**Kick-off memo: hotel delivery robot**

Our customer leases service equipment to mid-size hotels. Night staff there are too few to carry snacks, towels and parcels upstairs. It wants an indoor robot that takes two orders to two rooms in one trip. Its own technicians repair the robots, so a damaged cover or drive must come off singly.

**Needs**
- 1,500 robots a year, for three years.
- Two separately locked, powered compartments, each at least 25 litres and 10 kg. A closing door may press a hand with 30 N at most at its edge.
- Drives through a 600 mm passage and turns on the spot within 700 mm. No taller than 1,150 mm, so that staff see over it.
- At most 65 kg empty, for two people to lift into a van.
- 1.2 m/s on carpet and tile; 5 degree ramps, 15 mm sills and 40 mm lift gaps, fully loaded.
- Emergency stop to ISO 13850, within 0.8 m from full speed. It must notice people, low obstacles and stairs, and stay put without power.
- An 8 hour shift at a mean draw of 60 W.
- A drink spilt on top must not reach the electronics.

**Fits existing docks:** the robot drives in nose first. Two sprung contacts meet it 78 mm apart, centred 50 mm above the floor, and give 6 A.

**Cost:** €4,500 a robot, with tooling spread over the three years.

**Making:** we have machining, welding, sheet metal, finishing and electrical assembly in house. Regular suppliers cover casting, forging, plastics and rubber moulding, extrusion, printing, springs, gears, circuit boards and cable sets.

**Design reasoning**

## What the building asks of the machine

I work with 52 kg empty and 72 kg loaded.

- **Ramp:** 72 × 9.81 × sin 5° = 62 N, or 2.2 N m at each of two 140 mm wheels, plus rolling drag.
- **Sill:** a 70 mm radius wheel carrying about 156 N needs 156 × √(70² − 55²) = 6.8 N m to climb 15 mm. At a crawl the edge must give a friction of 0.79. The front casters, with about 225 N on the pair, ask for more: up to 225 × 30 / 22.5 = 300 N, or 10.5 N m a wheel.
- **Lift gap:** a 75 mm caster sinks 37.5 − √(37.5² − 20²) = 5.8 mm into 40 mm, less than the sill.
- **Collision:** at peak torque the wheels could push with 2 × 25.5 / 0.07 = 730 N.

## Layouts weighed

| Question | Option | Result |
|---|---|---|
| Keeping drive wheels down | Two wheels and four casters, all rigid | At the foot of a 5° ramp the wheels hang 136 × 144 / 280 × tan 5° = 6 mm clear |
| | Sprung drive wheels | Grip is set by the spring and doesn't follow the cargo; springs need preloading at each repair |
| | **Wheel and front caster on a rocker** | Grip grows with cargo; no spring |
| Drive | In-line gearmotors, 100 mm long | From the carriers they would end 20 mm from the middle, where the battery lies |
| | **Hub motors** | The middle stays free |
| Cargo | One tall cabinet with a shelf | Larger moulds, and one dent scraps both compartments |
| | **Two equal boxes in a portal** | Each mould serves twice per robot |
| Access | Drawers | Both pulled out 370 mm shift the mass centre by 20 × 370 / 72 = 103 mm, towards casters that touch only 124 to 164 mm behind the axle |
| | **Side-hinged rear doors** | The cargo stays put |

## Rockers instead of springs

Each rocker turns on a 16 mm pin, 57 mm ahead of the axle and 142 mm up. The front caster's swivel is 79 mm further forward, so the wheel takes 79 / 136 = 58% of the load on its pivot, with the swivel as reference. The rear casters are fixed to the chassis. I expect about 312 N on both drive wheels when loaded, to be weighed. The ramp then needs a friction of only 62 / 312 = 0.2.

Polyurethane buffers meet the rocker at 7.5° each way. A sill under one drive wheel asks for about 9°, so the buffer takes over and the front caster briefly hangs free.

The bought hub motors are specified at 8.5 N m rated and 25.5 peak, with 8 N m spring-applied brakes. Ramp and sill need 2.2 and up to 10.5, the latter only for a moment. The wheel's flatted axle is clamped from below, so a technician can change one side alone.

## A portal behind the scanner

The laser scanner needs a clear slot between base and cargo. Its beam runs 268 mm above the floor. The portal therefore stands on four posts behind it, 24 and 100 mm behind the axle. Two extruded uprights hold both boxes by folded straps. The lower box also stands on the sill plate, the upper one on two rails, and a top member closes the frame. Four drop sensors look down over the base, and a rubber safety edge lies behind each bumper. Steel beams behind these edges take a collision into the chassis.

## Doors that a hand can stop

A worm gearmotor under each liner swings the door by an 85 mm crank and a 200 mm link. Near the shut position the ratio is 98 / 37 = 2.6, so 0.8 N m gives 2.1 N m at the hinge. Only a 1.2 mm bead meets the foam gasket, which should take about 1.6. The clutch slips between 0.8 and 1.1 N m, which is at most 1.1 × 2.6 / 0.40 = 7 N at the door's edge. One that slipped at 2.5 N m would press with 65 N at 100 mm from the hinge. The worm holds the door where it stops, and a spring-thrown bolt locks it. A heel on the link meets an acetal check at 106°, so a push that would open the door further bypasses the gearmotor.

## Making 1,500 a year

If a mould costs €30,000, it adds €6.70 to each of 4,500 robots. That is acceptable for a visible cover. A €25,000 die set would add €5.60 to a bracket before any steel is bought, so brackets are laser cut and folded.

| Pieces | Material | Process and what it asks |
|---|---|---|
| Base shells, box faces, door skins, liners | ABS | Moulded; draft, even walls |
| Box shells | PP | Moulded with a level floor, tilted in the mould |
| Neck, sill, cap, upright covers, rail caps, camera pod | PC-ABS | Moulded |
| Bumpers; camera window | TPU; PC | Moulded |
| Bottom plate, bridges, beams, straps, sill plate | S235 | Laser, folded where needed, powder coated |
| Arms, clamps, battery bay and keeper, hinge backings | S235 | Laser, folded where needed, zinc plated |
| Cranks, links | S355 | Laser, then broached or reamed |
| Deck, tray, box chassis, door plates, top member, console | 5052-H32 | Laser, folded where needed |
| Uprights, rails, hinge leaves; liner blocks | 6063-T6 | Extruded, sawn, drilled; the blocks only sawn from tube |
| Wheel carriers, pivot pillars | 6061-T6 | Milled from flat bar |
| Posts; pins and strikes | 6061-T6; stainless 303 | Turned |
| Stops, checks, contact block | Acetal | Sawn or laser cut, drilled |
| Charging contacts | Brass | Laser, folded, nickel plated |
| Gaskets and battery pads; circuit boards | Foam; FR4 | Die cut; placed and soldered |

Bought parts include hub motors, casters, gearmotors, locks, battery, computer, scanner, cameras, screen and switches.

## Power, stopping and cables

A 25.2 V, 20 Ah pack lies between the wheels and holds 504 Wh. The shift needs 60 × 8 = 480 Wh.

The stop button has two channels, each holding one of two relays in series. Capacitors hold the relays for 0.8 s while the motors brake at 1.6 m/s². That takes 0.75 s and 1.2² / 3.2 = 0.45 m; then power goes and the brakes fall.

Cables rise through the neck and climb inside the uprights, under their covers. Each cover has four screws in wells on its outer face; with screws under the cap, that would have to come off first. Doors and buttons run on the left, screen and camera on the right. There are no hoses. On top, the screen and buttons sit in a well with a gasket under its floor and two gutters to the rear.

## Building it and opening it again

1. Fit the rear casters to their bridge, then screw bridges and pivot pillars to the bottom plate. Ream the dowel holes with both pins in line.
2. Fit rockers, front casters and hub motors, then keeper, tray and boards.
3. Close the chassis with the deck, which carries scanner and posts.
4. Add uprights and sill, lower box, rails, upper box, top member and console.
5. Fit cap, upright covers, battery from below, and base shells.

Many covers come off singly; the check names the others. Changing the battery means raising the robot.

## Check against the brief

The model that follows lacks the longer stance, the stair sensors in the base, the outer screws of bumpers, pod and neck, the split of neck and sill, the hub motors' plug at the carrier, the stop button's yellow ground, a stiffer door or second bolt, and sleeves where leads pass sheet edges; all of them hold up its release, the longer stance and stair sensors first.

- **Passage, turning, height:** met. It is 482 mm wide for a passage of 600; the door corners sweep about 593 mm of 700; the stop button tops out at 1,004 mm of 1,150.
- **Mass:** to be weighed. I work with 52 kg, but the pieces add up to nearer 57. Both are below 65.
- **Compartments:** volume met, about 3.5 × 2.3 × 3.7 dm = 30 litres each against 25; 10 kg to be tested. A hard pull on a locked door may open a gap of about 10 mm, so a stiffer door or a second bolt has to be worked out.
- **Hand force:** steady press met at the edge by calculation, at most 7 N of 30. The moving door's first knock comes on top; it is to be measured, and the closing speed set to suit. Nearer the hinge the steady press is higher, at most 1.1 × 2.6 / 0.1 = 29 N at 100 mm. Whether the door still shuts when the clutch slips at 0.8 N m is to be tested.
- **Speed and ramp:** to be tested. The motor ratings need the supplier's confirmation. A weaker wheel of 4 N m would still exceed the ramp's 2.2.
- **Sills and gaps:** to be tested. A 15 mm sill needs a run-up; at a crawl the tyre slips below a friction of 0.79. If the run-up fails, larger casters or drive wheels are needed, whichever stick.
- **Stop:** to be tested. Level braking takes 0.45 m plus delay; down 5° I expect up to 0.7 m. ISO 13850 isn't shown: whether relays and capacitors reach performance level c has to be worked out, and the button needs a yellow ground.
- **Sensing:** missed close to the base. Whether scanner, cameras and sonars notice people on every side is to be tested. The drop sensors should see the floor from about 0.44 m ahead of the casters. A stop takes up to 0.7 m, so the controller stops the robot as soon as their fourth row of zones from the top loses the floor, which it meets 283 / tan 20° = 780 mm or more ahead; this is to be tested. A stair edge or low obstacle nearer than 0.44 m goes unseen when the robot starts or turns beside it. Further sensors in the base must cover the whole blind strip; their places, windows and leads have to be worked out.
- **Holding without power:** met by calculation, 8 N m of brake against 2.2 on the ramp, with a tyre friction of about 0.2.
- **Shift:** to be tested. A new pack gives 8.4 h; at 80% capacity it gives 6.7 and misses without a top-up. With an aged pack the controller sends the robot to the dock for half an hour of the shift: (480 − 0.8 × 504) / (6 × 25.2) = 0.5 h.
- **Spill:** to be tested.
- **Dock:** met for place and current; the contacts are 78 mm apart and centred 50 mm up, and their fuse of 7.5 A passes the 6. They lie 13 mm behind the bumper's front, so the reach of the dock's sprung contacts has to be checked.
- **Single repair:** missed for some covers. Cap, upright covers, base shells, box faces, door skins and rail caps come off singly. The camera pod needs the cap off first, and a bumper its base shell. Neck and sill need the portal lifted off, and a box shell needs its box lifted out from above. A hub motor comes out downwards, but reaching its plugs on the power board, under the deck, is to be tested. A door's gearmotor needs the liner out. Bumpers, pod and neck need screws reached from outside, neck and sill also a split that clears the base's roof and the drop sensors, and hub motors a plug at the carrier. Box shells and door gearmotors I put to the buyer: may they stay so?
- **Cost:** not costed. Shared box moulds and die-free brackets serve it. Suppliers' prices, tooling and our own hours for 1,500 robots a year have to be added up before release.

The narrow base has a price. A push of roughly 35 to 53 N at the top lifts a pair of casters. A power loss at full speed drops the brakes at once, and the loaded robot can nod forward on a grippy floor. Both could tip it onto someone, so I count safe standing as missed: casters and rocker pivots must stand further ahead and behind, in a longer base, as far as the weighed mass centre asks. The turning circle has 53 mm to spare all round; the drive wheels may lose load. Whether 53 mm is enough is to be tested, with a push at the top and a power cut at full speed. Some light, fused leads pass sheet edges bare; they must get sleeves or edge trim there, and need a look after the vibration test.

design.py (build123d, millimetres) builds the pieces and their assembly, and ends with product, the parts list, where each made piece names the folder of its shop programs. Its other words: bodies: what moves as one, the first standing still; joins: how the copies of a body hold; joints: a tree, each at 0 in the pose drawn; stops: copies that meet at the end of a range; loops: pins that close a linkage; rolls: how it runs on the floor; order: each copy with the way it comes from, and how far; show: about six seconds of the product at work; along: threaded on before the wire is fixed; carries: the load of its use; yearly: how many are made in a year; spec: the ratings, loads, sizes and flows of such a product; drives: what moves each axis; tools: tool points with their payload; harnesses: wires and cables with their ends, holds and runs, cut to length; tolerances: datums, sizes and fits that matter, by piece. Part 1 of 4:

FILE: design.py
"""Hotel delivery robot: two cargo boxes with powered doors, in a portal frame on a two-wheel base."""

import functools
import math

from build123d import *


WALL, THIN_WALL = 3, 2.5  # moulded covers
SEAM = 0.4  # between covers
SLOPE, LEAST_SLOPE = math.tan(math.radians(1)), math.tan(math.radians(0.55))  # draft of the covers
SHUT_SLOPE = math.tan(math.radians(3.1))  # of edges at which cavity and core shut on each other
INNER_R = WALL / 2  # of a moulding's inside corners
CLEAR = {3: 3.4, 4: 4.5, 5: 5.5, 6: 6.6}  # ISO 273 medium
CLINCH_HOLE = {3: 4.2, 4: 5.4, 5: 6.4, 6: 8.7}  # self-clinching nuts and M3 standoffs
BUSH_PRESS, RUBBER_PRESS = 0.08, 0.4  # interference on the diameter
BOSS_D, PILOT_D, TAPPING_CLEAR = 7.5, 2.8, 4  # for 3.5 mm thread-forming screws

# Base shells
BASE_BOTTOM, BASE_TOP, BASE_EDGE_R, BASE_FULLNESS = 32.5, 242, 10, 3.7
BASE_ROWS = [(30, 217, 211), (46, 226, 222), (64, 232, 227), (112, 237, 229), (160, 239, 227), (196, 236, 223), (222, 229, 219), (248, 217, 213)]  # z, half width, half depth
BAND_ROWS = [(64, 235, 230), (92.5, 241, 238), (95.5, 241, 238), (112, 240, 232)]
BROW = [(179, 246), (157, 196)]  # recess under the top edge: half width, z
GROOVE = [(148, 122), (160, 112)]
CHEEK = [(20, 112.5), (-162, 115), (-136, 186), (-40, 216), (20, 220)]  # raised side panel: y, z
BAND_SEAMS, BAND_SEAM = [(106, 130), (176, 194)], (1.6, 0.8)  # slanting lines on the bumper: x below and above; width and depth
BROW_DEPTH, GROOVE_DEPTH, CHEEK_RISE = 2.5, 4, 2
SKIRT_SLOTS, SKIRT_Z = (0, -80, 80, -152, 152, -198, 198), 50
CONTACT_X, CONTACT_W, CONTACT_H, CONTACT_Y, CONTACT_T, CONTACT_R = 39, 56, 13, -225, 1.5, 3
SHOULDER_AT, SHOULDER_WAY = (-220.2, -124, 217.8), (-0.92, -0.24, 0.31)
SONAR_D = 18
ROOF_PLUG_Y, ROOF_PLUG_D, ROOF_HOLE_D = -160, 22, 18
CHANNEL, CHANNEL_FLOOR = [(-45, 72), (-45, 102), (-250, 104), (-250, 70)], (220.5, 217.5)  # behind the bumper: y, z; half width, half depth
BUMPER_SEATS, BUMPER_Z, BUMPER_SLIDE_D = [(x, y) for w, y in ((60, -212), (150, -192)) for x in (-w, w)], 79, 9
STRIP_W, STRIP_H, STRIP_END, STRIP_X, STRIP_MOUTH, STRIP_Z = 15, 18.3, -50, 30, 206, 94  # the bumper's safety edge and its socket
TAPE, TAPE_AT, TAPE_WAY = (30, 12, 3), (235.4, -27, STRIP_Z), (1, -0.024, -0.07)  # under the bumper's ends
SHELL_SCREWS, LUG_EDGE = [(x, y) for w, y in ((56, -191), (194, -90)) for x in (-w, w)], 9
RIB_T, SHELL_PLAY = 1.4, (0.5, 0.3)  # at the ribs' tips; between shell and chassis, along y and z
FORKS, FORK_ROWS = (100, 122, 144), [(-165, 204, BASE_TOP), (-235, 150, BASE_TOP)]  # ribs that fork onto the deck: x; y, lowest and highest z
STRUTS, STRUT_ROWS = (50, 64, 78), [(-201, 100.5, 107), (-231, 100.2, 142)]  # ribs that stand on the bumper beam
NECK = [(-30, -10), (30, -10), (105, 4), (99, 120), (-99, 120), (-105, 4)]
RIM_RELIEF = (217.4, 60)  # inside the shells' lower rim: x at the seam, length
TIP_RELIEF = [(-1.9, -70), (1.2, 0)]  # inside the bumper's edges: x from the inner face at the seam, y

# Portal
PORTAL_HALF, RIM = 232, 10
SILL_BOTTOM, SILL_TOP, SILL_R, SILL_BOW, SILL_OPENING = 288, 441, 28, 180, 218.2
CAP_BOTTOM, CAP_SHOULDER, CAP_R, CAP_BOW = 839, 964, 52, 168
CAP_CROWN = [(0, 1002), (60, 1001), (120, 994), (175, 976)]  # distance from the middle, top
PORTAL_CORNER = 126  # where the bowed front meets the side
COVER_HALF, COVER_FLAT, COVER_BOTTOM, COVER_TOP, COVER_X = 133, 72, 375, 890, 238
POD = [(87, 968), (66, 946)]  # half width, z
PANE_GATE_X, GATE_RELIEF_W, GATE_RELIEF = -73, 7, 0.6  # the window's gate, and the room for its vestige in the pod
POD_FRONT, PANE_SEAT, LENS_Z, LENS_RING_D, POD_SCREWS = -171, 2, 958, 15, (-58, 58)
CORE_X, CORE_DEEP, CORE_HALF, CORE_WEB, CORE_LIP, CORE_Z = 211, 12, 100, 3, 4, (323, 925)
CORE_FACE = CORE_X + CORE_DEEP
LEG_X = CORE_X - 0.3  # straps and top member slide down between the cores
TRUNK_Y, TRUNK_NOTCH, PLUG_WAY_D = 62, (14, 4), 20  # the cables climb in the cores' rear channels, under the covers
BOX_RESTS, HEAD_RESTS = [(x, y) for x in (-185, 185) for y in (-82, 82)], [(y, CORE_Z[1] + CLINCH_HOLE[3] / 2) for y in (-36, 36)]  # lower box and top member land on them
FOOT_SCREWS = [(y, z) for y in (-26, 26) for z in (333, 359)]
HEAD_SCREWS = [(y, z) for y in (-26, 26) for z in (892, 914)]
EAR_Y, EAR_Z, EAR_T = 44, (391, 874), 2  # the upright covers' screws, and the floors of their wells
RAIL_W, RAIL_H, RAIL_HALF, RAIL_Z, RAIL_PORTS, RAIL_SCREWS = 44, 30, 126, 629, (180, 202), (-72, 0, 72)
RAIL_CAP_W, RAIL_CAP_H, RAIL_CAP_D, RAIL_THREAD, RAIL_CAP_PAD, RAIL_CAP_STEP = 57, 28, 14, 12, 40, 0.8
STOP_X, STOP_Z, STOP_L, STOP_W, STOP_OFFSET = 216.2, 20, 27.5, 14, -3.5
SILL_PLATE_Z, SILL_PLATE_T, LEG_HALF = 294, 5, 48
SILL_SCREWS = [(x, y) for x in (-170, 170) for y in (-128, 128)]
SILL_HOLE_D, SILL_PAD_D = 5.1, 9.5  # the M4 screws have room for the moulding's scatter
DROP_AT, DROP_WINDOW, DROP_FEET, DROP_FOOT_T, DROP_TILT = (130, 130), (32, 22), [(-22, 0), (22, 0)], 2, 20  # drop sensors under the sill
TOP_Z, TOP_T, FASCIA_HALF, CAMERA_Y = 950, 2, 142, -144
CONSOLE_Z, CONSOLE_Y, CONSOLE_HALF, GUTTER_W = 976, (-62, 96), 128, 22
CONSOLE_SEAL_T, CONSOLE_SEAL_FITTED, CONSOLE_SEAL_R = 1.5, 1, 4
CONSOLE_SEAL = [(-110, -32, 110, 90), (-56, -15, 100, 79), (-106, -27, -70, 76)]  # outline, and windows for screen and buttons, corner to corner
CONSOLE_FEET = [(x, y) for x in (-143, 143) for y in (-45, 70)]
CAP_SCREWS = [(x, y) for x in (-116, 116) for y in (-50, 84)]
SCREEN_AT, SCREEN_SIZE, SCREEN_HOLES = (22, 32), (166, 104, 12), (140, 80)  # 7 inch
STOP_BUTTON_AT, BUTTONS_AT, TERMINAL_Z, SPEAKER_AT = (-88, 58), [(-88, 18), (-88, -16)], 963, (50, -37)

# Boxes; z counts from the underside of the shell
BOX_Z = (317, 647)
FACE_HALF, FACE_Z, FACE_CROWN, FACE_R = 208.5, (-3.5, 298.5), 6, (45, 22)
FACE_RIM, FACE_TIP, FACE_SAG, FACE_EDGE_R = -128, -197, (22, 8), 20
CREASE = [(198, 50), (140, 24)]
BOX_FRONT, BOX_REAR, BOX_HALF, BOX_H, BOX_DRAFT = -140, 200, 205, 295, 0.55  # depth
RIM_SEAL_NOSE, RIM_SEAL_FITTED, RIM_SEAL_LEG, FACE_REBATE = 5, 3.4, (1.8, 6), (1.5, 2.4, 3.6)  # the rebate's inset at the rim, at the seal and where it runs out
LINER_HALF, LINER_Z, LINER_R, LINER_FRONT, LINER_FLANGE = 180, (35, 278), (30, 14), -170, 5
LINER_SCREWS = [(x, z) for x in (-120, 120) for z in (85, 225)]
STRAP_Y, STRAP_W, STRAP_T, STRAP_BOLT_X, STRAP_BOLT_Z = 73, 40, 3, 140, 80
STRAP_SCREWS = [(x, y) for x in (-STRAP_BOLT_X, STRAP_BOLT_X) for y in (-STRAP_Y, STRAP_Y)]
CHASSIS_T, CHASSIS_HALF, CHASSIS_Y = 2, 158, (-110, 195)
SOCKET_AT, SOCKET_D = (-202.9, 78, 135), 12
BEARER, BEARER_WALL, BEARER_L = LINER_Z[0] - WALL - CHASSIS_T, 2, 100  # square tube under the liner's floor

# Doors
HINGE, KNUCKLE_R, LEAF_L, LEAF_T, LEAF_BOLT, HINGE_Z = (204.5, 205.5), 5.5, 24, 3, 14.5, (14, 190)
DOOR_Y, DOOR_T, DOOR_HALF, DOOR_RIM, DOOR_TIP, DOOR_SWING, DOOR_STOP = 206, 2, 198, 204, 230, 105, 106
DOOR_Z, LEAF_HOLES, PIVOT_BUSH_D, HINGE_L, PIN_PLAY = (3, 288), (6, LEAF_L - 6), 7, 2 * LEAF_L + 2, 1
PIN_GRIP = HINGE_L + PIN_PLAY  # the clip has room under the sawn leaves
GASKET_T, GASKET_W, BEAD_H, BEAD_W = 2, 9, 1.5, 1.2
PIN_PROFILE = [(2, -PIN_GRIP - 3), (2.5, -PIN_GRIP - 2.5), (2.5, -PIN_GRIP - 0.95), (2, -PIN_GRIP - 0.95), (2, -PIN_GRIP - 0.15), (2.5, -PIN_GRIP - 0.15), (2.5, 0), (4, 0), (4, 2)]  # radius, z
BACKING_W, BACKING_T = 14, 4
DOOR_FRAME, DOOR_FRAME_Z, DOOR_RIB_T, DOOR_RIB_GAP = (160, 95), 153, 1.1, 0.5  # ribs inside the skin: half width and half height, middle, thickness at the tip, gap to the plate
DOOR_BOSSES = [(i * DOOR_FRAME[0], DOOR_FRAME_Z + j * DOOR_FRAME[1]) for i in (-1, -0.5, 0, 0.5, 1) for j in (-1, 0, 1) if 1 in (abs(i), abs(j))]
CRANK_AT, CRANK_L, LINK_L, LUG_AT, LUG_Z, CRANK_T = (105, 85), 85, 200, (105, 214), 27.5, 5
CRANK_W, LINK_W, LINK_T, LINK_PIN_D, LINK_BUSH_D, SHAFT_D, SHAFT_FLAT = 16, 18, 4, 8, 10, 8, 1
SHOULDER_L, DRIVER_WAY, LUG_FLANGE, LINK_WAY = LINK_T + 1.5, 14, (-60, 185), (74, 7.5)
HEEL, CHECK, CHECK_SIDE, CHECK_STUDS, CHECK_BORE = (18, 26), (38, 16, 22), 20, (10, 32), 4.2  # the link's heel, and the check that it meets beside the link
LATCH_AT, LATCH_W, LATCH_STROKE, BOLT_W, BOLT_BEVEL = (-129, 183), 24, 8, 8, 7
STRIKE_AT, STRIKE_D, STRIKE_COLLAR, STRIKE_NECK, STRIKE_HEAD, STRIKE_THREAD, STRIKE_WAY = (-100, 20), 18, (22, 3), (8, 10), 10, 10, (26, 23)  # collar and neck: diameter, length
STRIKE_CATCH, APRON = DOOR_Y - LATCH_AT[1] + BOLT_W / 2 + 0.5, (-165, -65, 7)  # the door plate's apron: x to x, lowest z
RELEASE_AT, RELEASE_D = (-201.9, LATCH_AT[1], LUG_Z + 1), 9
MOTOR_FEET, LATCH_FEET = [(x, y) for x in (-21, 21) for y in (-12, -28)], [(-19, 6), (-19, -17), (9, -17)]
DOOR_BOARD_AT, DOOR_BOARD, LINER_PADS = (-40, 35), (84, 50), [(43, -55), (-64, 135)]
END_SWITCHES, SWITCH_FEET, SWITCH_STANDOFF_L = [((75, 43), -90), ((104, 118), 0)], [(14, 0), (24, 0)], 10
STANDOFF_L, BOARD_T, BOARD_EDGE, BOARD_R = 8, 1.6, 4, 2

# Chassis
PLATE_Z, PLATE_T, PLATE, EDGE_BREAK = 37, 6, (410, 400), 0.3
PLATE_TOP = PLATE_Z + PLATE_T
WHEEL_D, WHEEL_W, TRACK, AXLE_D, AXLE_FLATS, AXLE_END, RIM_D = 140, 45, 370, 16, 12, 66, 114
BRAKE_D, BRAKE_Z = 98, (-34, -17)  # from the wheel's middle outward
PIVOT, ROCK, ROCK_SWAY = (-57, 142), 7.5, 15  # the rockers' axis: y, z; their swing each way to the buffers, which the foot of a 10 degree ramp just reaches; how far a front caster moves along y with a buffer pressed
CARRIER_X, CARRIER_W, CARRIER_H, CARRIER_Y, CARRIER_MITRE = 135, 30, 100, (-82, 51), -15  # the tail overhangs, and meets the bump buffer far from the pivot
CARRIER_Z, AXLE_SLOT = WHEEL_D / 2 - AXLE_FLATS / 2, AXLE_D + 0.1
PIVOT_D, PIVOT_PRESS, PIVOT_PLAY, PIVOT_HEAD, PIVOT_L, ROCKER_BUSH = 16, 0.03, 0.02, (20, 2), CARRIER_W + 2.7, (18, 24, 12)  # the bush: outside, collar, length
PILLAR_W, PILLAR_DEEP, PILLAR_RELIEF = 25, 40, (7, 22)
PILLAR_X, PILLAR_Y = CARRIER_X - CARRIER_W / 2 - 1 - PILLAR_W / 2, PIVOT[0] - PILLAR_W / 2  # its middle and its front
PILLAR_FEET, PILLAR_DOWELS, PILLAR_HEADS, PILLAR_TIE = [(-6.5, -53.5), (6.5, -53.5)], [(0, -46), (0, -35)], [(0, -62), (0, -37)], (-62, 83)
DOWEL_D, DOWEL_L, DOWEL_DEPTH, LARGE_WASHER = 5, 14, 11, (22, 6.6, 2)
DROOP_BUFFER, BUMP_BUFFER = (15, 8, 4, 6), (25, 30, 6, 14)  # diameter, height, thread, length of the stud
CLAMP_SCREWS, CLAMP_PINCH, CLAMP_THREAD = [(x, y) for x in (-8, 8) for y in (-16, 16)], 0.2, 14
CASTER_X, CASTER_Y, CASTER_D, CASTER_H, CASTER_TRAIL, CASTER_HOLES = 118, 144, 75, 100, 20, 46
FRONT_CASTER, ARM_T, ARM_W, ARM_FOOT, ARM_SEAT, ARM_SCREWS = (114, -136), 5, 70, 68, (0.5, 36), [(-7, 77), (7, 77)]  # the screws: x from the carrier's middle, z
BRIDGE_T, BRIDGE_Y, BRIDGE_LEG, FRONT_SHELF = 4, (87, 161), 55, 76  # the last two are half widths
INNER_FEET, OUTER_FEET = [(-100, 64), (100, 64)], [(-42, 185), (42, 185)]
BEAM_T, BEAM_Y, BEAM_HORN, BEAM_SCREWS = 5, (-122, -158, -178, -198), (281, 293, 303, 312), [(x, y) for w, y in ((62, -132), (30, -148)) for x in (-w, w)]  # the horn: degrees round the base
POST_D, POST_AT = 20, (168, 112)
POST_THREAD, POST_CHAMFER = 15, 0.5
DECK_Z, DECK_T = 211, 5
DECK_TOP, SHELF_TOP = DECK_Z + DECK_T, CASTER_H + BRIDGE_T
DECK, DECK_R, DECK_BAY, DECK_EARS, HAND_HOLE, HAND_HOLE_AT = (372, 360), 30, (184, 50), (453, 80), (46, 70), (60, -75)
NECK_POSTS, NECK_SCREWS = [(x, y) for x in (-84, 84) for y in (24, 100)], [(-45, 100), (45, 100)]
NECK_H, CABLE_WAY_Y, CABLE_WAY = SILL_BOTTOM - 1 - DECK_TOP, 56, (160, 44)
GROMMET_T, GROMMET_LIP = 1.5, 2
SCANNER_Y, SCANNER_W, SCANNER_HOLES, SCANNER_GAP = -45, 60, 46, 2.5
BATTERY, BAY_T, BAY_TAB_W, BAY_SCREWS = (170, 102, 78), 2, 12, [(x, y) for x in (-97, 97) for y in (-42, 42)]
PAD, PAD_R, PAD_FITTED = (100, 60, 5), 4, 3.5
BATTERY_STEP, BATTERY_SOCKETS = (30, 24), [(-74, 20), (-74, -2)]
BATTERY_Z, KEEPER_SCREWS = PLATE_Z + PAD_FITTED, [(x, BRIDGE_Y[0] + 11) for x in (-35, 35)]
KEEPER_Z = BATTERY_Z + BATTERY[2] + PAD_FITTED
TRAY_Z, TRAY_T, TRAY_HALF, TRAY_Y = SHELF_TOP + 25, 2, 90, (-160, 196)
TRAY_SPACER, TRAY_BACK = (68, 150), TRAY_Y[1] + 2 * TRAY_T
COMPUTER_Y, COMPUTER, COMPUTER_HOLES = -108, (120, 100, 40), (134, 44)
CONTROL_BOARD_AT, CONTROL_BOARD, POWER_BOARD_AT, POWER_BOARD = (0, 22), (150, 56), (0, 100), (160, 88)
FUSE_POSTS = [(-22, -40), (22, 40)]
TIE_MOUNT_H, CORE_TIE_Z = 3.5, (345, 415, 530, 650, 745, 860, 912)
REAR_CAMERA_Z, REAR_SONARS, FAN_Z = 148, [(-66, 180), (66, 180)], 182
ISOLATOR_AT = (-70, 150)
BLOCK_Z, BLOCK_T, BLOCK_SCREWS, CONTACT_SCREWS = PLATE_TOP + BRIDGE_T, 8, [(-20, -187), (20, -187)], [(-16, -208), (16, -208)]
TERMINALS, TERMINAL_WELL = [(x, CONTACT_SCREWS[0][1]) for x in (-CONTACT_X, CONTACT_X)], 9


# ---------------------------------------------------------------- outlines and features that pieces share

def across(y):
    """The plane through y, with x and z as its axes; it faces the front."""
    return Plane.XZ.offset(-y)


def grid(dx, dy, at=(0, 0)):
    return [(at[0] + i * dx / 2, at[1] + j * dy / 2) for i in (-1, 1) for j in (-1, 1)]


def both_sides(half):
    return [*half, *((-x, z) for x, z in reversed(half))]


def rounded(points, radius, grow=0):
    """A polygon with round corners, grown or shrunk all round."""
    turn = sum(a[0] * b[1] - a[1] * b[0] for a, b in zip(points, [*points[1:], points[0]]))
    with BuildSketch() as outline:
        Polygon(*(points if turn > 0 else points[::-1]), align=None)
        if grow:
            offset(amount=grow, kind=Kind.INTERSECTION)
        fillet(outline.vertices(), max(radius + grow, 0.5))
    return outline.sketch


def arch(half, z0, z1, crown, radii, inset=0, lean=0):
    """A front outline: flat bottom, crowned top, corner radii above and below; the sides lean in by lean."""
    half, z0, z1 = half - inset, z0 + inset, z1 - inset
    with BuildSketch() as outline:
        with BuildLine():
            left, right = (lean - half, z1 - crown), (half - lean, z1 - crown)
            Polyline(left, (-half, z0), (half, z0), right)
            ThreePointArc(right, (0, z1), left) if crown else Line(right, left)
        make_face()
        fillet(outline.vertices().group_by(Axis.Y)[-1], radii[0] - inset)
        if radii[1]:
            fillet(outline.vertices().group_by(Axis.Y)[0], radii[1] - inset)
    return outline.sketch


def bowed(half, bow, inset=0):
    """The portal from above: straight sides, front and rear bowed out."""
    x, y, bow = half - inset, PORTAL_CORNER - 0.65 * inset, bow - inset
    with BuildSketch() as outline:
        with BuildLine():
            ThreePointArc((-x, -y), (0, -bow), (x, -y))
            Line((x, -y), (x, y))
            ThreePointArc((x, y), (0, bow), (-x, y))
            Line((-x, y), (-x, -y))
        make_face()
    return outline.sketch


def holes(*sets):
    """Round holes, each set as (diameter, places)."""
    with BuildSketch() as pattern:
        for d, places in sets:
            with Locations(*places):
                Circle(d / 2)
    return pattern.sketch


def lofted(*sections, ruled=True):
    """A solid through (plane, outline) sections."""
    with BuildPart() as body:
        loft([plane * outline.face() for plane, outline in sections], ruled=ruled)
    return body.part


def ring(outer, bore, height, z=0):
    with BuildPart() as part:
        with BuildSketch(Plane.XY.offset(z)):
            Circle(outer / 2)
            if bore:
                Circle(bore / 2, mode=Mode.SUBTRACT)
        extrude(amount=height)
    return part.part


def brick(width, depth, height, radius, at=(0, 0, 0)):
    with BuildPart() as part:
        with BuildSketch(Plane(at)):
            RectangleRounded(width, depth, radius)
        extrude(amount=height)
    return part.part


def tapered(plane, d, length, taper=1):
    """A boss or core pin that is d across on the plane and widens behind it (narrows, with a negative taper)."""
    return Solid.make_cone(d / 2 + taper * SLOPE * length, d / 2, length, plane.offset(-length))


def boss(seat, length):
    """For a thread-forming screw, cored down to the wall."""
    return tapered(seat, BOSS_D, length, 0.6) - tapered(seat, PILOT_D, length, -0.55)


def facing(x, y, z, way):
    return Plane((x, y, z), z_dir=way)


def flange(a, b, t, height, foot=0):
    """A flange on the edge a to b of a plate (z 0 to t), bent up or down to z = height at an inner radius of t; a foot is bent outward again."""
    along = Vector(*b) - Vector(*a)
    out = along.normalized().cross(Vector(0, 0, 1))
    inner, outer = (t, 0) if height > 0 else (0, t)
    sole = height - math.copysign(t, height)
    end = [(t, height), (2 * t + foot, height), (2 * t + foot, sole), (2 * t, sole)] if foot else [(t, height), (2 * t, height)]
    bends = [((t, inner), t), ((2 * t, outer), 2 * t)] + ([((2 * t, sole), t), ((t, height), 2 * t)] if foot else [])
    with BuildPart() as wall:
        with BuildSketch(Plane((*a, 0), x_dir=out, z_dir=-along)) as section:
            Polygon((-t, inner), (t, inner), *end, (2 * t, outer), (-t, outer), align=None)
            for corner, radius in bends:
                fillet(section.vertices().sort_by_distance(corner)[0], radius)
        extrude(amount=along.length, dir=along.normalized())
    return wall.part


# ---------------------------------------------------------------- base covers

ROOF = facing(0, 0, BASE_TOP, (0, -0.75 * SLOPE, 1))
ROOF_PLUG = facing(0, ROOF_PLUG_Y, BASE_TOP - ROOF_PLUG_Y * ROOF.z_dir.Y, ROOF.z_dir)


def base_point(turn, a, b):
    """The point at so many degrees round a rounded square of half width a and half depth b."""
    c, s = math.cos(math.radians(turn)), math.sin(math.radians(turn))
    r = (abs(c / a) ** BASE_FULLNESS + abs(s / b) ** BASE_FULLNESS) ** (-1 / BASE_FULLNESS)
    return Vector(r * c * (1 + 1.2 * SLOPE * r * s / a), r * s)


def base_section(z, half_width, half_depth, inset):
    """The front half of the base's rounded square, a little past the seam."""
    points = [base_point(175 + 9.5 * k, half_width - inset, half_depth - inset) for k in range(21)]
    curve = Edge.make_spline(points, parameters=list(range(21)))
    return Plane.XY.offset(z), Face(Wire([curve, Edge.make_line(points[-1], points[0])]))


def side_cut(points, radius=0.5, grow=0):
    """A side outline (y, z), right through the base."""
    with BuildPart() as prism:
        extrude(Plane.YZ * rounded(points, radius, grow), 300, both=True)
    return prism.part


def front_cut(half, radius, grow=0):
    """A symmetric front outline, drafted into the front of the base."""
    return lofted(*((across(y), rounded(both_sides(half), radius, grow + extra)) for y, extra in ((-240, 0.5), (-150, -1))))


@functools.cache
def base_body(inset):
    top = BASE_TOP - inset
    with BuildPart() as body:
        add(lofted(*(base_section(*row, inset) for row in BASE_ROWS), ruled=False))
        split(bisect_by=facing(0, 0, top, ROOF.z_dir), keep=Keep.BOTTOM)
        fillet(body.faces().sort_by(Axis.Z)[-1].edges().sort_by(SortBy.LENGTH)[-1], BASE_EDGE_R - inset)
    return body.part


def channel_floor(inset):
    return lofted(*(base_section(z, *CHANNEL_FLOOR, inset) for z, _, _ in (BAND_ROWS[0], BAND_ROWS[-1])))


@functools.cache
def base_form(inset):
    """The base's front half with its side panels, brow and groove, and the channel behind the bumper."""
    with BuildPart() as form:
        add(base_body(inset))
        add(side_cut(CHANNEL, 2, inset) - channel_floor(inset), mode=Mode.SUBTRACT)
        fillet(form.faces().sort_by_distance((0, inset - CHANNEL_FLOOR[1], STRIP_Z))[0].edges(), INNER_R + inset)
        fillet(form.faces().sort_by(SortBy.AREA)[-1].inner_wires()[0].edges(), INNER_R + WALL - inset)
        add(base_body(inset - CHEEK_RISE) & side_cut(CHEEK, 14, -inset))
        add(front_cut(BROW, 18, inset) - base_body(inset + BROW_DEPTH) - brick(500, 500, 30, 1, (0, 0, BASE_TOP - BASE_EDGE_R - 4 + inset)), mode=Mode.SUBTRACT)
        add(front_cut(GROOVE, 2, inset) - base_body(inset + GROOVE_DEPTH), mode=Mode.SUBTRACT)
    return form.part


def shell_bottom(y):
    """The lower rim rises with its draft away from the seam."""
    return BASE_BOTTOM + LEAST_SLOPE * abs(y)


def bumper_seats():
    return [facing(x, y, BUMPER_Z, (0, 1, 0)) for x, y in BUMPER_SEATS]


@functools.cache
def base_skin():
    with BuildPart() as skin:
        add(base_form(0))
        split(bisect_by=across(-SEAM / 2))
        split(bisect_by=facing(0, 0, shell_bottom(0), (0, LEAST_SLOPE, 1)))
    return skin.part


def shell_ribs():
    """They slide onto the deck's rim and over the bumper beam, and hand these a foot's weight or a knock."""
    tip, (butt, play) = FORK_ROWS[0][0], SHELL_PLAY
    jaw = [(-DECK[1] / 2 - butt, play), (tip - 2, play + 0.15), (tip + 1, play + 2)]
    with BuildPart() as ribs:
        for places, rows in ((FORKS, FORK_ROWS), (STRUTS, STRUT_ROWS)):
            for x in places:
                for y, low, high in rows:
                    with BuildSketch(across(y)), Locations((x, (low + high) / 2)):
                        Rectangle(RIB_T + 2 * LEAST_SLOPE * (rows[0][0] - y), high - low)
                loft(ruled=True)
        mirror(about=Plane.YZ)
        add(side_cut([*((y, DECK_TOP + gap) for y, gap in jaw), *((y, DECK_Z - gap) for y, gap in jaw[::-1])]), mode=Mode.SUBTRACT)
        chamfer(ribs.edges().filter_by(Axis.X).group_by(Axis.Z)[1], 1.5)
    return ribs.part


@functools.cache
def base_room():
    with BuildPart() as lugs:  # they reach under the bottom plate
        for x, y in SHELL_SCREWS:
            w = LUG_EDGE if abs(x) < 100 else 40
            with BuildSketch(Plane((x, y, PLATE_Z - LUG_EDGE * LEAST_SLOPE), (1, 0, 0), (0, LEAST_SLOPE, 1))):
                side, flare = math.copysign(1, x), SHUT_SLOPE * (100 + LUG_EDGE)
                add(rounded([(-LUG_EDGE * side, LUG_EDGE), (w * side, LUG_EDGE), ((w + flare) * side, -100), (-(LUG_EDGE + flare) * side, -100)], 4))
            extrude(amount=-2 * WALL)
    with BuildPart() as room:
        add(base_form(WALL))
        with BuildSketch(Plane.XY.offset(BASE_BOTTOM - 1)):  # the lower rim's inner edge flares toward the seam
            x, length = RIM_RELIEF
            Polygon(*both_sides([(x - SHUT_SLOPE * length, -length), (x, 0)]), align=None)
        extrude(amount=2 * WALL)
        add([lugs.part, shell_ribs(), *(tapered(seat, 14, 14) for seat in bumper_seats())], mode=Mode.SUBTRACT)
        lug_tops = [room.faces().filter_by(GeomType.PLANE).sort_by_distance((x, y, PLATE_Z))[0] for x, y in SHELL_SCREWS]
        fillet([root for top in lug_tops for root in top.edges().filter_by(GeomType.BSPLINE)], INNER_R)
        holes = [tapered(seat.offset(1), BUMPER_SLIDE_D, 16, -0.6) for seat in bumper_seats()]  # the bumper's bosses slide in them
        slots = [window(x, SKIRT_Z, 5, 13, 2, 30 if abs(x) < 100 else 120) for x in SKIRT_SLOTS]
        add([*holes, *slots, Solid.make_cylinder(5, 30, facing(STRIP_X, -240, STRIP_Z, (0, 1, 0)))])
    return room.part


def window(x, z, width, height, radius, length=30):
    """An opening through the front wall of a base shell."""
    corners = both_sides([(width / 2, -height / 2), (width / 2, height / 2)])
    return lofted(*((across(depth - 240), Pos(x, z) * rounded(corners, radius, LEAST_SLOPE * depth)) for depth in (0, length)))


@functools.cache
def front_shell_room():
    with BuildPart() as room:
        add(base_room())
        add([window(x, SKIRT_Z, CONTACT_W + 2, CONTACT_H + 2, 1.5) for x in (-CONTACT_X, CONTACT_X)])
        with BuildSketch(Plane.XY.offset(BASE_TOP - 12)):  # round the scanner and the neck
            half = SCANNER_W / 2 + SCANNER_GAP
            front, back = SCANNER_Y - half, NECK[1][1] - 1
            add(rounded(both_sides([(half, front), (half + SHUT_SLOPE * (back - front), back), (NECK[2][0], NECK[2][1] - 1), (NECK[2][0], 15)]), 2))
        extrude(amount=20)
    return room.part


@functools.cache
def rear_shell_room():
    with BuildPart() as room:
        add(base_room())
        sonars = [Solid.make_cylinder(SONAR_D / 2 + 1, 30, facing(x, -240, z, (0, 1, 0))) for x, z in REAR_SONARS]
        vents = [window(0, FAN_Z + 7 * k, 56, 3.5, 1.2) for k in range(-2, 2)]
        keyway = Solid.make_cylinder(12, 30, facing(-ISOLATOR_AT[0], -240, ISOLATOR_AT[1], (0, 1, 0)))
        add([window(0, REAR_CAMERA_Z, 94, 17, 5), keyway, *sonars, *vents])
        with BuildSketch(Plane.XY.offset(BASE_TOP - 12)):
            x, y = NECK[3]
            add(rounded(both_sides([(x + 0.5, -y - 0.5), (x + 0.5 + SHUT_SLOPE * (y + 30), 30)]), 13))
        extrude(amount=20)
    return room.part


def make_front_shell():
    with BuildPart() as shell:
        add(base_skin())
        add(front_shell_room(), mode=Mode.SUBTRACT)
        extrude(holes((CLEAR[4], SHELL_SCREWS)), PLATE_Z + 1, mode=Mode.SUBTRACT)
        with Locations(facing(*SHOULDER_AT, SHOULDER_WAY)):
            Cylinder(SONAR_D / 2, 20, mode=Mode.SUBTRACT)
        with Locations(ROOF_PLUG):
            Cylinder(ROOF_HOLE_D / 2, 20, mode=Mode.SUBTRACT)
    return shell.part


def make_rear_shell():
    with BuildPart() as shell:
        add(base_skin())
        add(rear_shell_room(), mode=Mode.SUBTRACT)
        extrude(holes((CLEAR[4], SHELL_SCREWS)), PLATE_Z + 1, mode=Mode.SUBTRACT)
    return shell.part


def band_body(inset):
    return lofted(*(base_section(*row, inset) for row in BAND_ROWS))


@functools.cache
def bumper_skin():
    z0, z1, (width, depth) = BAND_ROWS[0][0], BAND_ROWS[-1][0], BAND_SEAM
    with BuildPart() as lines:
        with BuildSketch(across(-170)):
            for x0, x1 in BAND_SEAMS:
                Polygon((x0, z0 - 1), (x0 + width, z0 - 1), (x1 + width, z1 + 1), (x1, z1 + 1), align=None)
        extrude(amount=75)
        mirror(about=Plane.YZ)
    with BuildPart() as skin:
        add(band_body(0))
        add(side_cut([(5, z0 + 0.1), (5, z1 - 0.1), (-250, z1 - 2.5), (-250, z0 + 2.5)]), mode=Mode.INTERSECT)
        split(bisect_by=across(-SEAM / 2))
        add(lines.part - band_body(depth), mode=Mode.SUBTRACT)
    return skin.part


@functools.cache
def bumper_room():
    with BuildPart() as room:
        add(band_body(THIN_WALL))
        for z, half, _ in (BAND_ROWS[0], BAND_ROWS[-1]):  # the inner edges flare toward the seam
            with BuildSketch(Plane.XY.offset(z)):
                Polygon(*both_sides([(half - THIN_WALL + x, y) for x, y in TIP_RELIEF]), align=None)
        loft(ruled=True)
        add([boss(seat, 30) for seat in bumper_seats()], mode=Mode.SUBTRACT)
    return room.part


def make_bumper():
    """A soft skin on the safety edge; washers behind its bosses keep it on, and leave it free to go inward."""
    with BuildPart() as bumper:
        add(bumper_skin())
        add(bumper_room(), mode=Mode.SUBTRACT)
    return bumper.part


def neck_body(inset, past=0):
    with BuildPart() as body:
        add(lofted(*((Plane.XY.offset(z), rounded(NECK, 12, SLOPE * (z - NECK_H) - inset)) for z in (inset, NECK_H + past))))
        fillet(body.edges().group_by(Axis.Z)[0], 1.5 * THIN_WALL - inset)
    return body.part


def neck_room():
    with BuildPart() as room:
        add(neck_body(THIN_WALL, 1))
        with BuildSketch(Plane.XY.offset(-1)):
            with Locations(*NECK_POSTS):
                Circle(POST_D / 2 + 0.5)
            with Locations(*NECK_SCREWS):
                Circle(CLEAR[4] / 2)
            with Locations((0, CABLE_WAY_Y)):
                SlotOverall(*(size + 2 * GROMMET_LIP + 2 for size in CABLE_WAY))
        extrude(amount=5)
    return room.part


def make_neck():
    with BuildPart() as neck:
        add(neck_body(0))
        add(neck_room(), mode=Mode.SUBTRACT)
    return neck.part


# ---------------------------------------------------------------- portal covers

def bowed_edges(part, z0, z1):
    """The edges round the bowed front and rear walls, between two heights."""
    walls = [f for f in part.faces() if abs(f.normal_at().Y) > 0.95]
    return [e for f in walls for e in f.edges() if z0 < e.center().Z < z1]


def sill_outline(inset):
    """Upside down, as an arch."""
    top = SILL_TOP + 20
    return Rot(0, 0, 180) * arch(PORTAL_HALF + 20 * SLOPE, -top - 2 * inset, -SILL_BOTTOM, 0, (SILL_R, 0), inset, SLOPE * (top - SILL_BOTTOM))


def sill_opening():
    # The horns' rims taper toward their tips
    low, high = SILL_BOTTOM + RIM, SILL_TOP + 40
    return rounded(both_sides([(SILL_OPENING, low), (SILL_OPENING + SHUT_SLOPE * (high - low), high)]), SILL_R - RIM)


@functools.cache
def sill_body(inset):
    with BuildPart() as body:
        extrude(across(0) * sill_outline(inset), 200, both=True)
        add(lofted(*((Plane.XY.offset(z), bowed(PORTAL_HALF + 4, SILL_BOW + 3, inset + 1.6 * SLOPE * (SILL_TOP - z))) for z in (SILL_BOTTOM - 5, SILL_TOP + 10))), mode=Mode.INTERSECT)
        fillet(bowed_edges(body.part, 0, SILL_TOP), 4 - inset)
    return body.part


def cover_outline(grow=0):
    """The upright cover from the side: y, z."""
    half = [(COVER_FLAT, COVER_BOTTOM), (COVER_HALF, SILL_TOP + 4), (COVER_HALF, CAP_BOTTOM - 3), (COVER_FLAT, COVER_TOP)]
    return rounded(both_sides(half), 24 if grow > -20 else 24 - grow, grow)


def cover_notch():
    with BuildPart() as notch:
        extrude(Plane.YZ * cover_outline(SEAM), 300, both=True)
    return notch.part


@functools.cache
def sill_skin():
    with BuildPart() as skin:
        add(sill_body(0))
        split(bisect_by=Plane.XY.offset(SILL_TOP), keep=Keep.BOTTOM)
    return skin.part


DROP_SENSORS = [Rot(0, 0, turn) * Pos(side * DROP_AT[0], -DROP_AT[1]) for turn in (0, 180) for side in (-1, 1)]
DROP_SCREWS = [tuple((sensor * Pos(*foot)).position)[:2] for sensor in DROP_SENSORS for foot in DROP_FEET]


@functools.cache
def sill_room():
    with BuildPart() as room:
        add(sill_body(WALL))
        extrude(across(0) * sill_opening(), 200, both=True)
        add(cover_notch())
        for x, y in SILL_SCREWS:  # pads under the sill plate
            add(tapered(facing(x, y, SILL_PLATE_Z, (0, 0, 1)), SILL_PAD_D, 5), mode=Mode.SUBTRACT)
        with BuildSketch(Plane.XY.offset(SILL_BOTTOM - 1)):
            add(rounded(NECK, 12, -4))
            with Locations(*SILL_SCREWS):
                Circle(SILL_HOLE_D / 2)
            with Locations(*DROP_SENSORS):
                RectangleRounded(*DROP_WINDOW, 2)
        extrude(amount=8)
    return room.part


def make_sill():
    with BuildPart() as sill:
        add(sill_skin())
        add(sill_room(), mode=Mode.SUBTRACT)
    return sill.part


def cap_outline(top, inset, slope=SLOPE):
    bottom = CAP_BOTTOM - 20
    return arch(PORTAL_HALF + 20 * SLOPE, bottom - 2 * inset, top, top - CAP_SHOULDER, (CAP_R, 0), inset, slope * (CAP_SHOULDER - bottom))


def cap_opening():
    # The legs' rims taper toward their tips
    return cap_outline(POD[0][1] + RIM + 2, RIM, SHUT_SLOPE)


@functools.cache
def cap_body(inset):
    crown = [*((-y, z) for y, z in CAP_CROWN[:0:-1]), *CAP_CROWN]
    with BuildPart() as body:
        add(lofted(*((across(y), cap_outline(top, inset)) for y, top in crown), ruled=False))
        add(lofted(*((Plane.XY.offset(z), bowed(PORTAL_HALF + 4, CAP_BOW + 3, inset + 1.6 * SLOPE * (z - CAP_BOTTOM))) for z in (CAP_BOTTOM - 10, 1005))), mode=Mode.INTERSECT)
        fillet(bowed_edges(body.part, CAP_BOTTOM, 1005), 4 - inset)
    return body.part


def console_well(corners, grow):
    floor = CONSOLE_Z + TOP_T + CONSOLE_SEAL_FITTED + WALL
    with BuildPart() as well:
        add(lofted((Plane.XY.offset(floor - grow), rounded(corners, 10, 0.8 * grow)), (Plane.XY.offset(floor + 25), rounded(corners, 10, grow + 6))))
        fillet(well.edges().group_by(Axis.Z)[0], INNER_R + grow)
    return well.part


def cap_form(inset):
    """The cap with its sunk field for screen and buttons; two gutters drain that over the rear edge."""
    x, y0, y1 = CONSOLE_HALF - 2, CONSOLE_Y[0] + 2, CONSOLE_Y[1] - 2
    gutters = [[(side * (x - 12 - dx), y) for dx, y in ((0, 0), (0, CAP_BOW + 10), (GUTTER_W, CAP_BOW + 10), (GUTTER_W, 0))] for side in (-1, 1)]
    with BuildPart() as form:
        add(cap_body(inset))
        add(console_well(both_sides([(x, y0), (x, y1)]), inset), mode=Mode.SUBTRACT)
        fillet([edge for face in form.faces() for rim in face.inner_wires() for edge in rim.edges()], INNER_R + WALL - inset)
        add([console_well(corners, inset) for corners in gutters], mode=Mode.SUBTRACT)
    return form.part


@functools.cache
def cap_skin():
    with BuildPart() as skin:
        add(cap_form(0))
        split(bisect_by=Plane.XY.offset(CAP_BOTTOM))
    return skin.part


@functools.cache
def cap_room():
    with BuildPart() as room:
        add(cap_form(WALL))
        extrude(across(0) * cap_opening(), 200, both=True)
        add(cover_notch())
        add([tapered(facing(x, y, CONSOLE_Z + TOP_T, (0, 0, -1)), 9, 2) for x, y in CAP_SCREWS], mode=Mode.SUBTRACT)  # pads set the squeeze of the console's gasket
        with BuildSketch(Plane.XY.offset(CONSOLE_Z)):
            with Locations(SCREEN_AT):
                RectangleRounded(SCREEN_SIZE[0] + 2, SCREEN_SIZE[1] + 2, 7)
            with Locations(STOP_BUTTON_AT):
                Circle(17)
            with Locations(*BUTTONS_AT):
                Circle(10)
            with Locations(*CAP_SCREWS):
                Circle(CLEAR[4] / 2)
        extrude(amount=TOP_T + CONSOLE_SEAL_FITTED + WALL + 1)
    return room.part


def make_top_cap():
    with BuildPart() as cap:
        add(cap_skin())
        add(cap_room(), mode=Mode.SUBTRACT)
    return cap.part


def cover_body(inset):
    """A rim, a chamfer, a sloping frame and the raised middle panel."""
    rows = [(CORE_FACE, 0), (COVER_X - 6, 0.5), (COVER_X - 4, 2.5), (COVER_X - 1.5, 30), (COVER_X, 34)]
    return lofted(*((Plane.YZ.offset(x - inset), cover_outline(-step - inset)) for x, step in rows))


def cover_skin():
    with BuildPart() as skin:
        add(cover_body(0))
        add([tapered(facing(CORE_FACE + EAR_T, y, z, (-1, 0, 0)), 8.5, 14) for y, z in EAR_BOLTS], mode=Mode.SUBTRACT)  # wells, so that the screws are reached from outside
    return skin.part


def cover_room():
    with BuildPart() as room:
        add(cover_body(THIN_WALL))
        add([tapered(facing(CORE_FACE - 0.5, y, z, (-1, 0, 0)), 12.5, 15) for y, z in EAR_BOLTS], mode=Mode.SUBTRACT)  # the wells' walls stand on the core
        with BuildSketch(Plane.YZ.offset(CORE_FACE - 1)):
            with Locations(*EAR_BOLTS):
                Circle(CLEAR[4] / 2)
        extrude(amount=5)
        with BuildSketch(Plane.YZ.offset(CORE_FACE)):  # notches for the cables, behind sill and cap
            with Locations(*((y, z) for y in (-TRUNK_Y, TRUNK_Y) for z in (COVER_BOTTOM, COVER_TOP))):
                Rectangle(TRUNK_NOTCH[0], 12)
        extrude(amount=TRUNK_NOTCH[1], taper=3)
    return room.part


def make_upright_cover():
    with BuildPart() as cover:
        add(cover_skin())
        add(cover_room(), mode=Mode.SUBTRACT)
    return cover.part


def pod_front(back):
    """All that lies more than so far behind the pod's bowed front."""
    radius = 700
    return Solid.make_cylinder(radius - back, 60, Plane((0, POD_FRONT + radius, LENS_Z - 30)))


def pod_prism(inset, draft=0.6):
    return lofted((across(CAMERA_Y + 1), rounded(both_sides(POD), 4, -inset)), (across(POD_FRONT - 1), rounded(both_sides(POD), 4, -inset - draft)))


def pod_skin():
    with BuildPart() as skin:
        add(pod_prism(0) & pod_front(0))
        split(bisect_by=across(CAMERA_Y))
        add(pod_prism(2.8, -0.5) - pod_front(PANE_SEAT), mode=Mode.SUBTRACT)  # seat of the window
        add((pod_prism(2.8 - GATE_RELIEF, -0.5) & brick(GATE_RELIEF_W, 20, 20, 1, (PANE_GATE_X, POD_FRONT, LENS_Z))) - pod_front(PANE_SEAT), mode=Mode.SUBTRACT)
    return skin.part


def pod_room():
    with BuildPart() as room:
        add(pod_prism(2) & pod_front(PANE_SEAT + 2))
        add([boss(facing(x, CAMERA_Y, LENS_Z, (0, 1, 0)), 25) for x in POD_SCREWS], mode=Mode.SUBTRACT)
        fillet(room.faces().sort_by_distance((0, POD_FRONT, LENS_Z))[0].edges(), 1)
        with BuildSketch(across(POD_FRONT + 8)):
            with Locations((0, LENS_Z)):
                RectangleRounded(84, 12, 3)
        extrude(amount=10)
    return room.part


def make_camera_pod():
    with BuildPart() as pod:
        add(pod_skin())
        add(pod_room(), mode=Mode.SUBTRACT)
    return pod.part


def make_camera_window():
    with BuildPart() as pane:
        add(pod_prism(2.1) & pod_front(0.5))
        add(tapered(facing(0, POD_FRONT - 0.5, LENS_Z, (0, -1, 0)), LENS_RING_D - 1, 1.5, 20))
        add(pod_front(PANE_SEAT), mode=Mode.SUBTRACT)
        with Locations(facing(0, POD_FRONT, LENS_Z, (0, -1, 0))):
            Hole(5.2)
    return pane.part


def rail_cap_pad(z):
    with BuildPart() as pad:
        with BuildSketch(Plane.XY.offset(z - RAIL_CAP_STEP)):
            with Locations((CORE_X - RAIL_W + RAIL_CAP_W / 2 - 2, 0)):
                RectangleRounded(RAIL_CAP_PAD, RAIL_CAP_H - 6, 1)
        extrude(amount=RAIL_CAP_STEP, taper=10)
    return pad.part

def rail_cap_skin():
    """It stands on the rail's end, x counting from the robot's middle."""
    with BuildPart() as skin:
        with BuildSketch():
            with Locations((CORE_X - RAIL_W + RAIL_CAP_W / 2, 0)):
                RectangleRounded(RAIL_CAP_W - 2, RAIL_CAP_H, 3)
        extrude(amount=RAIL_CAP_D - RAIL_CAP_STEP, taper=1)
        fillet(skin.edges().group_by(Axis.Z)[-1], 1.5)
        add(rail_cap_pad(RAIL_CAP_D))
        for x in RAIL_PORTS:
            add(tapered(facing(x, 0, RAIL_CAP_D - 3, (0, 0, -1)), 8.5, 4), mode=Mode.SUBTRACT)
    return skin.part


def rail_cap_room():
    with BuildPart() as room:
        with BuildSketch():
            with Locations((CORE_X - RAIL_W + RAIL_CAP_W / 2, 0)):
                RectangleRounded(RAIL_CAP_W - 2 - 2 * THIN_WALL, RAIL_CAP_H - 2 * THIN_WALL, 1.6)
        extrude(amount=RAIL_CAP_D - RAIL_CAP_STEP / 2 - THIN_WALL, taper=1)
        add([tapered(facing(x, 0, 0, (0, 0, -1)), 8, RAIL_CAP_D, 11) for x in RAIL_PORTS], mode=Mode.SUBTRACT)
        fillet(room.edges().group_by(Axis.Z)[-1], THIN_WALL / 2)
        add([tapered(facing(x, 0, RAIL_CAP_D - 2, (0, 0, 1)), CLEAR[4], RAIL_CAP_D - 2) for x in RAIL_PORTS])
    return room.part


def make_rail_cap():
    with BuildPart() as cap:
        add(rail_cap_skin())
        add(rail_cap_room(), mode=Mode.SUBTRACT)
    return cap.part


# ---------------------------------------------------------------- box mouldings

def cushion(half, heights, radii, depth, sags, edge, inset):
    """A convex panel that bulges by depth from its rim at y = 0 toward the front."""
    middle, tall = sum(heights) / 2, (heights[1] - heights[0]) / 2
    plan_r, side_r = half**2 / (2 * sags[0]), tall**2 / (2 * sags[1])
    with BuildPart() as dome:
        with BuildSketch(Plane.YZ):
            with Locations((side_r - depth, middle)):
                Circle(side_r - inset)
            with Locations((0, middle)):
                Rectangle(2 * depth + 20, 2 * tall + 20, mode=Mode.INTERSECT)
        axis = Axis((0, plan_r - depth, 0), (0, 0, 1))
        revolve(axis=axis, revolution_arc=40)
    with BuildPart() as body:
        add(lofted(*((across(y), arch(half, *heights, FACE_CROWN, radii, inset - SLOPE * y)) for y in (inset, -depth - 5))))
        add(dome.part.rotate(axis, -20), mode=Mode.INTERSECT)
        fillet(body.faces().sort_by(Axis.Y)[0].edges(), edge - inset)
    return body.part


@functools.cache
def face_body(inset):
    return Pos(0, FACE_RIM) * cushion(FACE_HALF, FACE_Z, FACE_R, FACE_RIM - FACE_TIP, FACE_SAG, FACE_EDGE_R, inset)


def crease(inset):
    """The channel that runs across the foot of the face and sweeps up at its ends."""
    sections = []
    for y, width in ((FACE_TIP, 4.5 + inset), (BOX_FRONT - 5, 2.5 + inset)):
        with BuildSketch() as band:
            with BuildLine():
                FilletPolyline(*both_sides(CREASE), radius=110)
                offset(amount=width)
            make_face()
        sections.append((across(y), band.sketch))
    return lofted(*sections) - face_body(inset + 3)


@functools.cache
def face_skin():
    with BuildPart() as skin:
        add(face_body(0))
        add(crease(0), mode=Mode.SUBTRACT)
    return skin.part


@functools.cache
def face_room():
    with BuildPart() as room:
        add(face_body(WALL))
        depths = (FACE_RIM + 1, BOX_FRONT - RIM_SEAL_NOSE, BOX_FRONT - 2 * RIM_SEAL_NOSE)  # a flaring rebate leads the shell in
        add(lofted(*((across(y), arch(FACE_HALF, *FACE_Z, FACE_CROWN, FACE_R, wall)) for y, wall in zip(depths, FACE_REBATE))))
        add(crease(WALL), mode=Mode.SUBTRACT)
        add([boss(facing(x, LINER_FRONT, z, (0, 1, 0)), 30) for x, z in LINER_SCREWS], mode=Mode.SUBTRACT)
        ribs = [(x, z, 18, 1.2) for x in (-BOX_HALF, BOX_HALF) for z in (90, 220)] + [(x, z, 1.2, 18) for x in (-90, 90) for z in (0, BOX_H)]
        for x, z, width, height in ribs:  # they press on the seal of the shell's rim
            with BuildSketch(across(BOX_FRONT - RIM_SEAL_FITTED)):
                with Locations((x, z)):
                    Rectangle(width, height)
            extrude(amount=55, taper=-0.55, mode=Mode.SUBTRACT)
    return room.part


def make_box_face():
    with BuildPart() as face:
        add(face_skin())
        add(face_room(), mode=Mode.SUBTRACT)
    return face.part


def sleeve(half, heights, crown, radii, wide_end, narrow_end, inset=0):
    """A deep body along y with a level floor: sides and roof take the draft."""
    fall = abs(narrow_end - wide_end) * math.tan(math.radians(BOX_DRAFT))
    way = math.copysign(inset, wide_end - narrow_end)
    return lofted((across(wide_end + way), arch(half, *heights, crown, radii, inset)),
                  (across(narrow_end + way), arch(half - fall, heights[0], heights[1] - 2 * fall, crown, radii, inset)))


def shell_body(inset):
    with BuildPart() as body:
        add(sleeve(BOX_HALF, (0, BOX_H), FACE_CROWN, (FACE_R[0] - WALL, FACE_R[1] - WALL), BOX_FRONT, BOX_REAR, inset))
        fillet(body.faces().sort_by(Axis.Y)[-1].edges(), 4 - inset)
    return body.part


def hinge_bolts(first):
    """x and z of the screws of the fixed leaves (first = 0) or of the door's (1)."""
    return [(HINGE[0] - LEAF_BOLT, z + first * (LEAF_L + 1) + dz) for z in HINGE_Z for dz in LEAF_HOLES]


def shell_room():
    with BuildPart() as room:
        add(shell_body(WALL))
        with BuildSketch(across(BOX_REAR + 1)):
            add(arch(LINER_HALF, *LINER_Z, 0, LINER_R, -SEAM))
            with Locations((LUG_AT[0], LUG_Z - SHOULDER_L / 2)):  # the link's slot is too low for a finger
                RectangleRounded(*LINK_WAY, 2)
            with Locations(STRIKE_AT):
                SlotOverall(*STRIKE_WAY)
            with Locations(*hinge_bolts(0)):
                Circle(CLEAR[3] / 2)
        extrude(amount=WALL + 2)
    return room.part


def make_box_shell():
    with BuildPart() as shell:
        add(shell_body(0))
        add(shell_room(), mode=Mode.SUBTRACT)
        extrude(holes((CLEAR[5], STRAP_SCREWS)), 5, both=True, mode=Mode.SUBTRACT)
        for at, d in ((SOCKET_AT, SOCKET_D), (RELEASE_AT, RELEASE_D)):  # with the release screw out, a hook draws the bolt of a dead robot
            with Locations(facing(*at, (1, 0, 0))):
                Cylinder(d / 2, 10, mode=Mode.SUBTRACT)
    return shell.part


def liner_body(inset):
    with BuildPart() as body:
        add(sleeve(LINER_HALF, LINER_Z, 0, LINER_R, BOX_REAR + WALL, LINER_FRONT, inset))
        fillet(body.faces().sort_by(Axis.Y)[0].edges(), 10 - inset)
    return body.part


def liner_rim():
    return arch(LINER_HALF + LINER_FLANGE, LINER_Z[0] - 1, LINER_Z[1] + LINER_FLANGE, 0, (LINER_R[0] + LINER_FLANGE, 8))


def liner_bead():
    with BuildPart() as bead:
        for side, mode in ((-1, Mode.ADD), (1, Mode.SUBTRACT)):
            rows = ((0, BEAD_W + 0.4), (BEAD_H, BEAD_W))
            add(lofted(*((across(BOX_REAR + WALL + y), arch(LINER_HALF, *LINER_Z, 0, LINER_R, (WALL + side * width) / 2)) for y, width in rows)), mode=mode)
    return bead.part


def liner_skin():
    with BuildPart() as skin:
        add([liner_body(0), liner_bead()])
        extrude(across(BOX_REAR + WALL) * liner_rim(), WALL, dir=(0, -1, 0))
    return skin.part


def liner_room():
    with BuildPart() as room:
        add(liner_body(WALL))
        for x, z in LINER_SCREWS:
            add(Solid.make_cylinder(TAPPING_CLEAR / 2, 5, facing(x, LINER_FRONT - 1, z, (0, 1, 0))))
    return room.part


def make_box_liner():
    with BuildPart() as liner:
        add(liner_skin())
        add(liner_room(), mode=Mode.SUBTRACT)
    return liner.part


@functools.cache
def door_body(inset):
    return Pos(0, DOOR_RIM) * Rot(0, 0, 180) * cushion(DOOR_HALF, DOOR_Z, (40, 16), DOOR_TIP - DOOR_RIM, (5, 2), 7, inset)


def door_frame():
    """Ribs run from boss to boss, so that skin and plate are screwed into a box, and the latch holds the whole door shut."""
    (half, tall), back = DOOR_FRAME, DOOR_Y + DOOR_T
    tip, depth, outline = back + DOOR_RIB_GAP, DOOR_TIP - back, both_sides([(half, DOOR_FRAME_Z - tall), (half, DOOR_FRAME_Z + tall)])
    seats = [facing(x, back, z, (0, -1, 0)) for x, z in DOOR_BOSSES]
    with BuildPart() as frame:
        for side, mode in ((1, Mode.ADD), (-1, Mode.SUBTRACT)):
            add(lofted(*((across(y), rounded(outline, INNER_R, side * (DOOR_RIB_T / 2 + LEAST_SLOPE * (y - tip)))) for y in (tip, DOOR_TIP))), mode=mode)
        add([tapered(seat, BOSS_D - 1, depth) for seat in seats], mode=Mode.SUBTRACT)
        add([boss(seat, depth) for seat in seats])
    return frame.part


def door_room():
    with BuildPart() as room:
        add(door_body(THIN_WALL))
        add(door_frame(), mode=Mode.SUBTRACT)
        with BuildSketch(across(DOOR_RIM - 1)):  # notches for the hinge leaves
            with Locations(*((DOOR_HALF, z + 1.5 * LEAF_L + 1) for z in HINGE_Z)):
                Rectangle(12, LEAF_L + 2)
        extrude(amount=-8.5, taper=3)
        x, y = DRIVER_WAY / 2, LUG_AT[1] + DRIVER_WAY / 2  # a notch lets the link's screw in from below
        extrude(Pos(LUG_AT[0], 0) * rounded(both_sides([(x + SHUT_SLOPE * (y - DOOR_RIM + DRIVER_WAY), DOOR_RIM - DRIVER_WAY), (x, y)]), x - 1), DOOR_Z[0] + 3 * THIN_WALL)
    return room.part


def make_door_skin():
    with BuildPart() as skin:
        add(door_body(0))
        add(door_room(), mode=Mode.SUBTRACT)
    return skin.part


# ---------------------------------------------------------------- chassis

def both_ends(places):
    return [*places, *((-x, -y) for x, y in places)]


def board_holes(size, at=(0, 0)):
    corners = grid(size[0] - 2 * BOARD_EDGE, size[1] - 2 * BOARD_EDGE)
    return [(at[0] + x, at[1] + y) for x, y in corners + (FUSE_POSTS if size == POWER_BOARD else [])]


def left_and_right(places, x=0):
    return [(side * x + dx, y) for side in (-1, 1) for dx, y in places]


def rocked_to(z, height, angle):
    """The y at which the carrier's face on z meets a height, when it has rocked by the angle."""
    turn = math.radians(angle)
    return PIVOT[0] + ((height - PIVOT[1]) * math.cos(turn) - z + PIVOT[1]) / math.sin(turn)


CASTERS = left_and_right([(0, CASTER_Y)], CASTER_X) + left_and_right([(0, FRONT_CASTER[1])], FRONT_CASTER[0])
POSTS = left_and_right([(0, POST_AT[1])], POST_AT[0])
BRIDGE_FEET = INNER_FEET + both_ends(OUTER_FEET)
PILLAR_SCREWS, DOWELS, PILLAR_TOPS = (left_and_right(places, PILLAR_X) for places in (PILLAR_FEET, PILLAR_DOWELS, PILLAR_HEADS))
DROOP_STOPS = left_and_right([(0, rocked_to(CARRIER_Z + CLAMP_PINCH, PLATE_TOP + DROOP_BUFFER[1], -ROCK) - DROOP_BUFFER[0] / 2)], CARRIER_X)
BUMP_STOPS = left_and_right([(0, rocked_to(CARRIER_Z + CARRIER_H, DECK_Z - BUMP_BUFFER[1], ROCK) - BUMP_BUFFER[0] / 2)], CARRIER_X)
ARM_HOLES = left_and_right(ARM_SCREWS, CARRIER_X - FRONT_CASTER[0])
TRAY_SPACERS = grid(2 * TRAY_SPACER[0], 2 * TRAY_SPACER[1])
BRIDGE_THREADS = both_sides([TRAY_SPACER]) + KEEPER_SCREWS
TRAY_STANDOFFS = board_holes(CONTROL_BOARD, CONTROL_BOARD_AT) + board_holes(POWER_BOARD, POWER_BOARD_AT)
COMPUTER_SCREWS = grid(*COMPUTER_HOLES, (0, COMPUTER_Y))
SCANNER_SCREWS = grid(SCANNER_HOLES, SCANNER_HOLES, (0, SCANNER_Y))
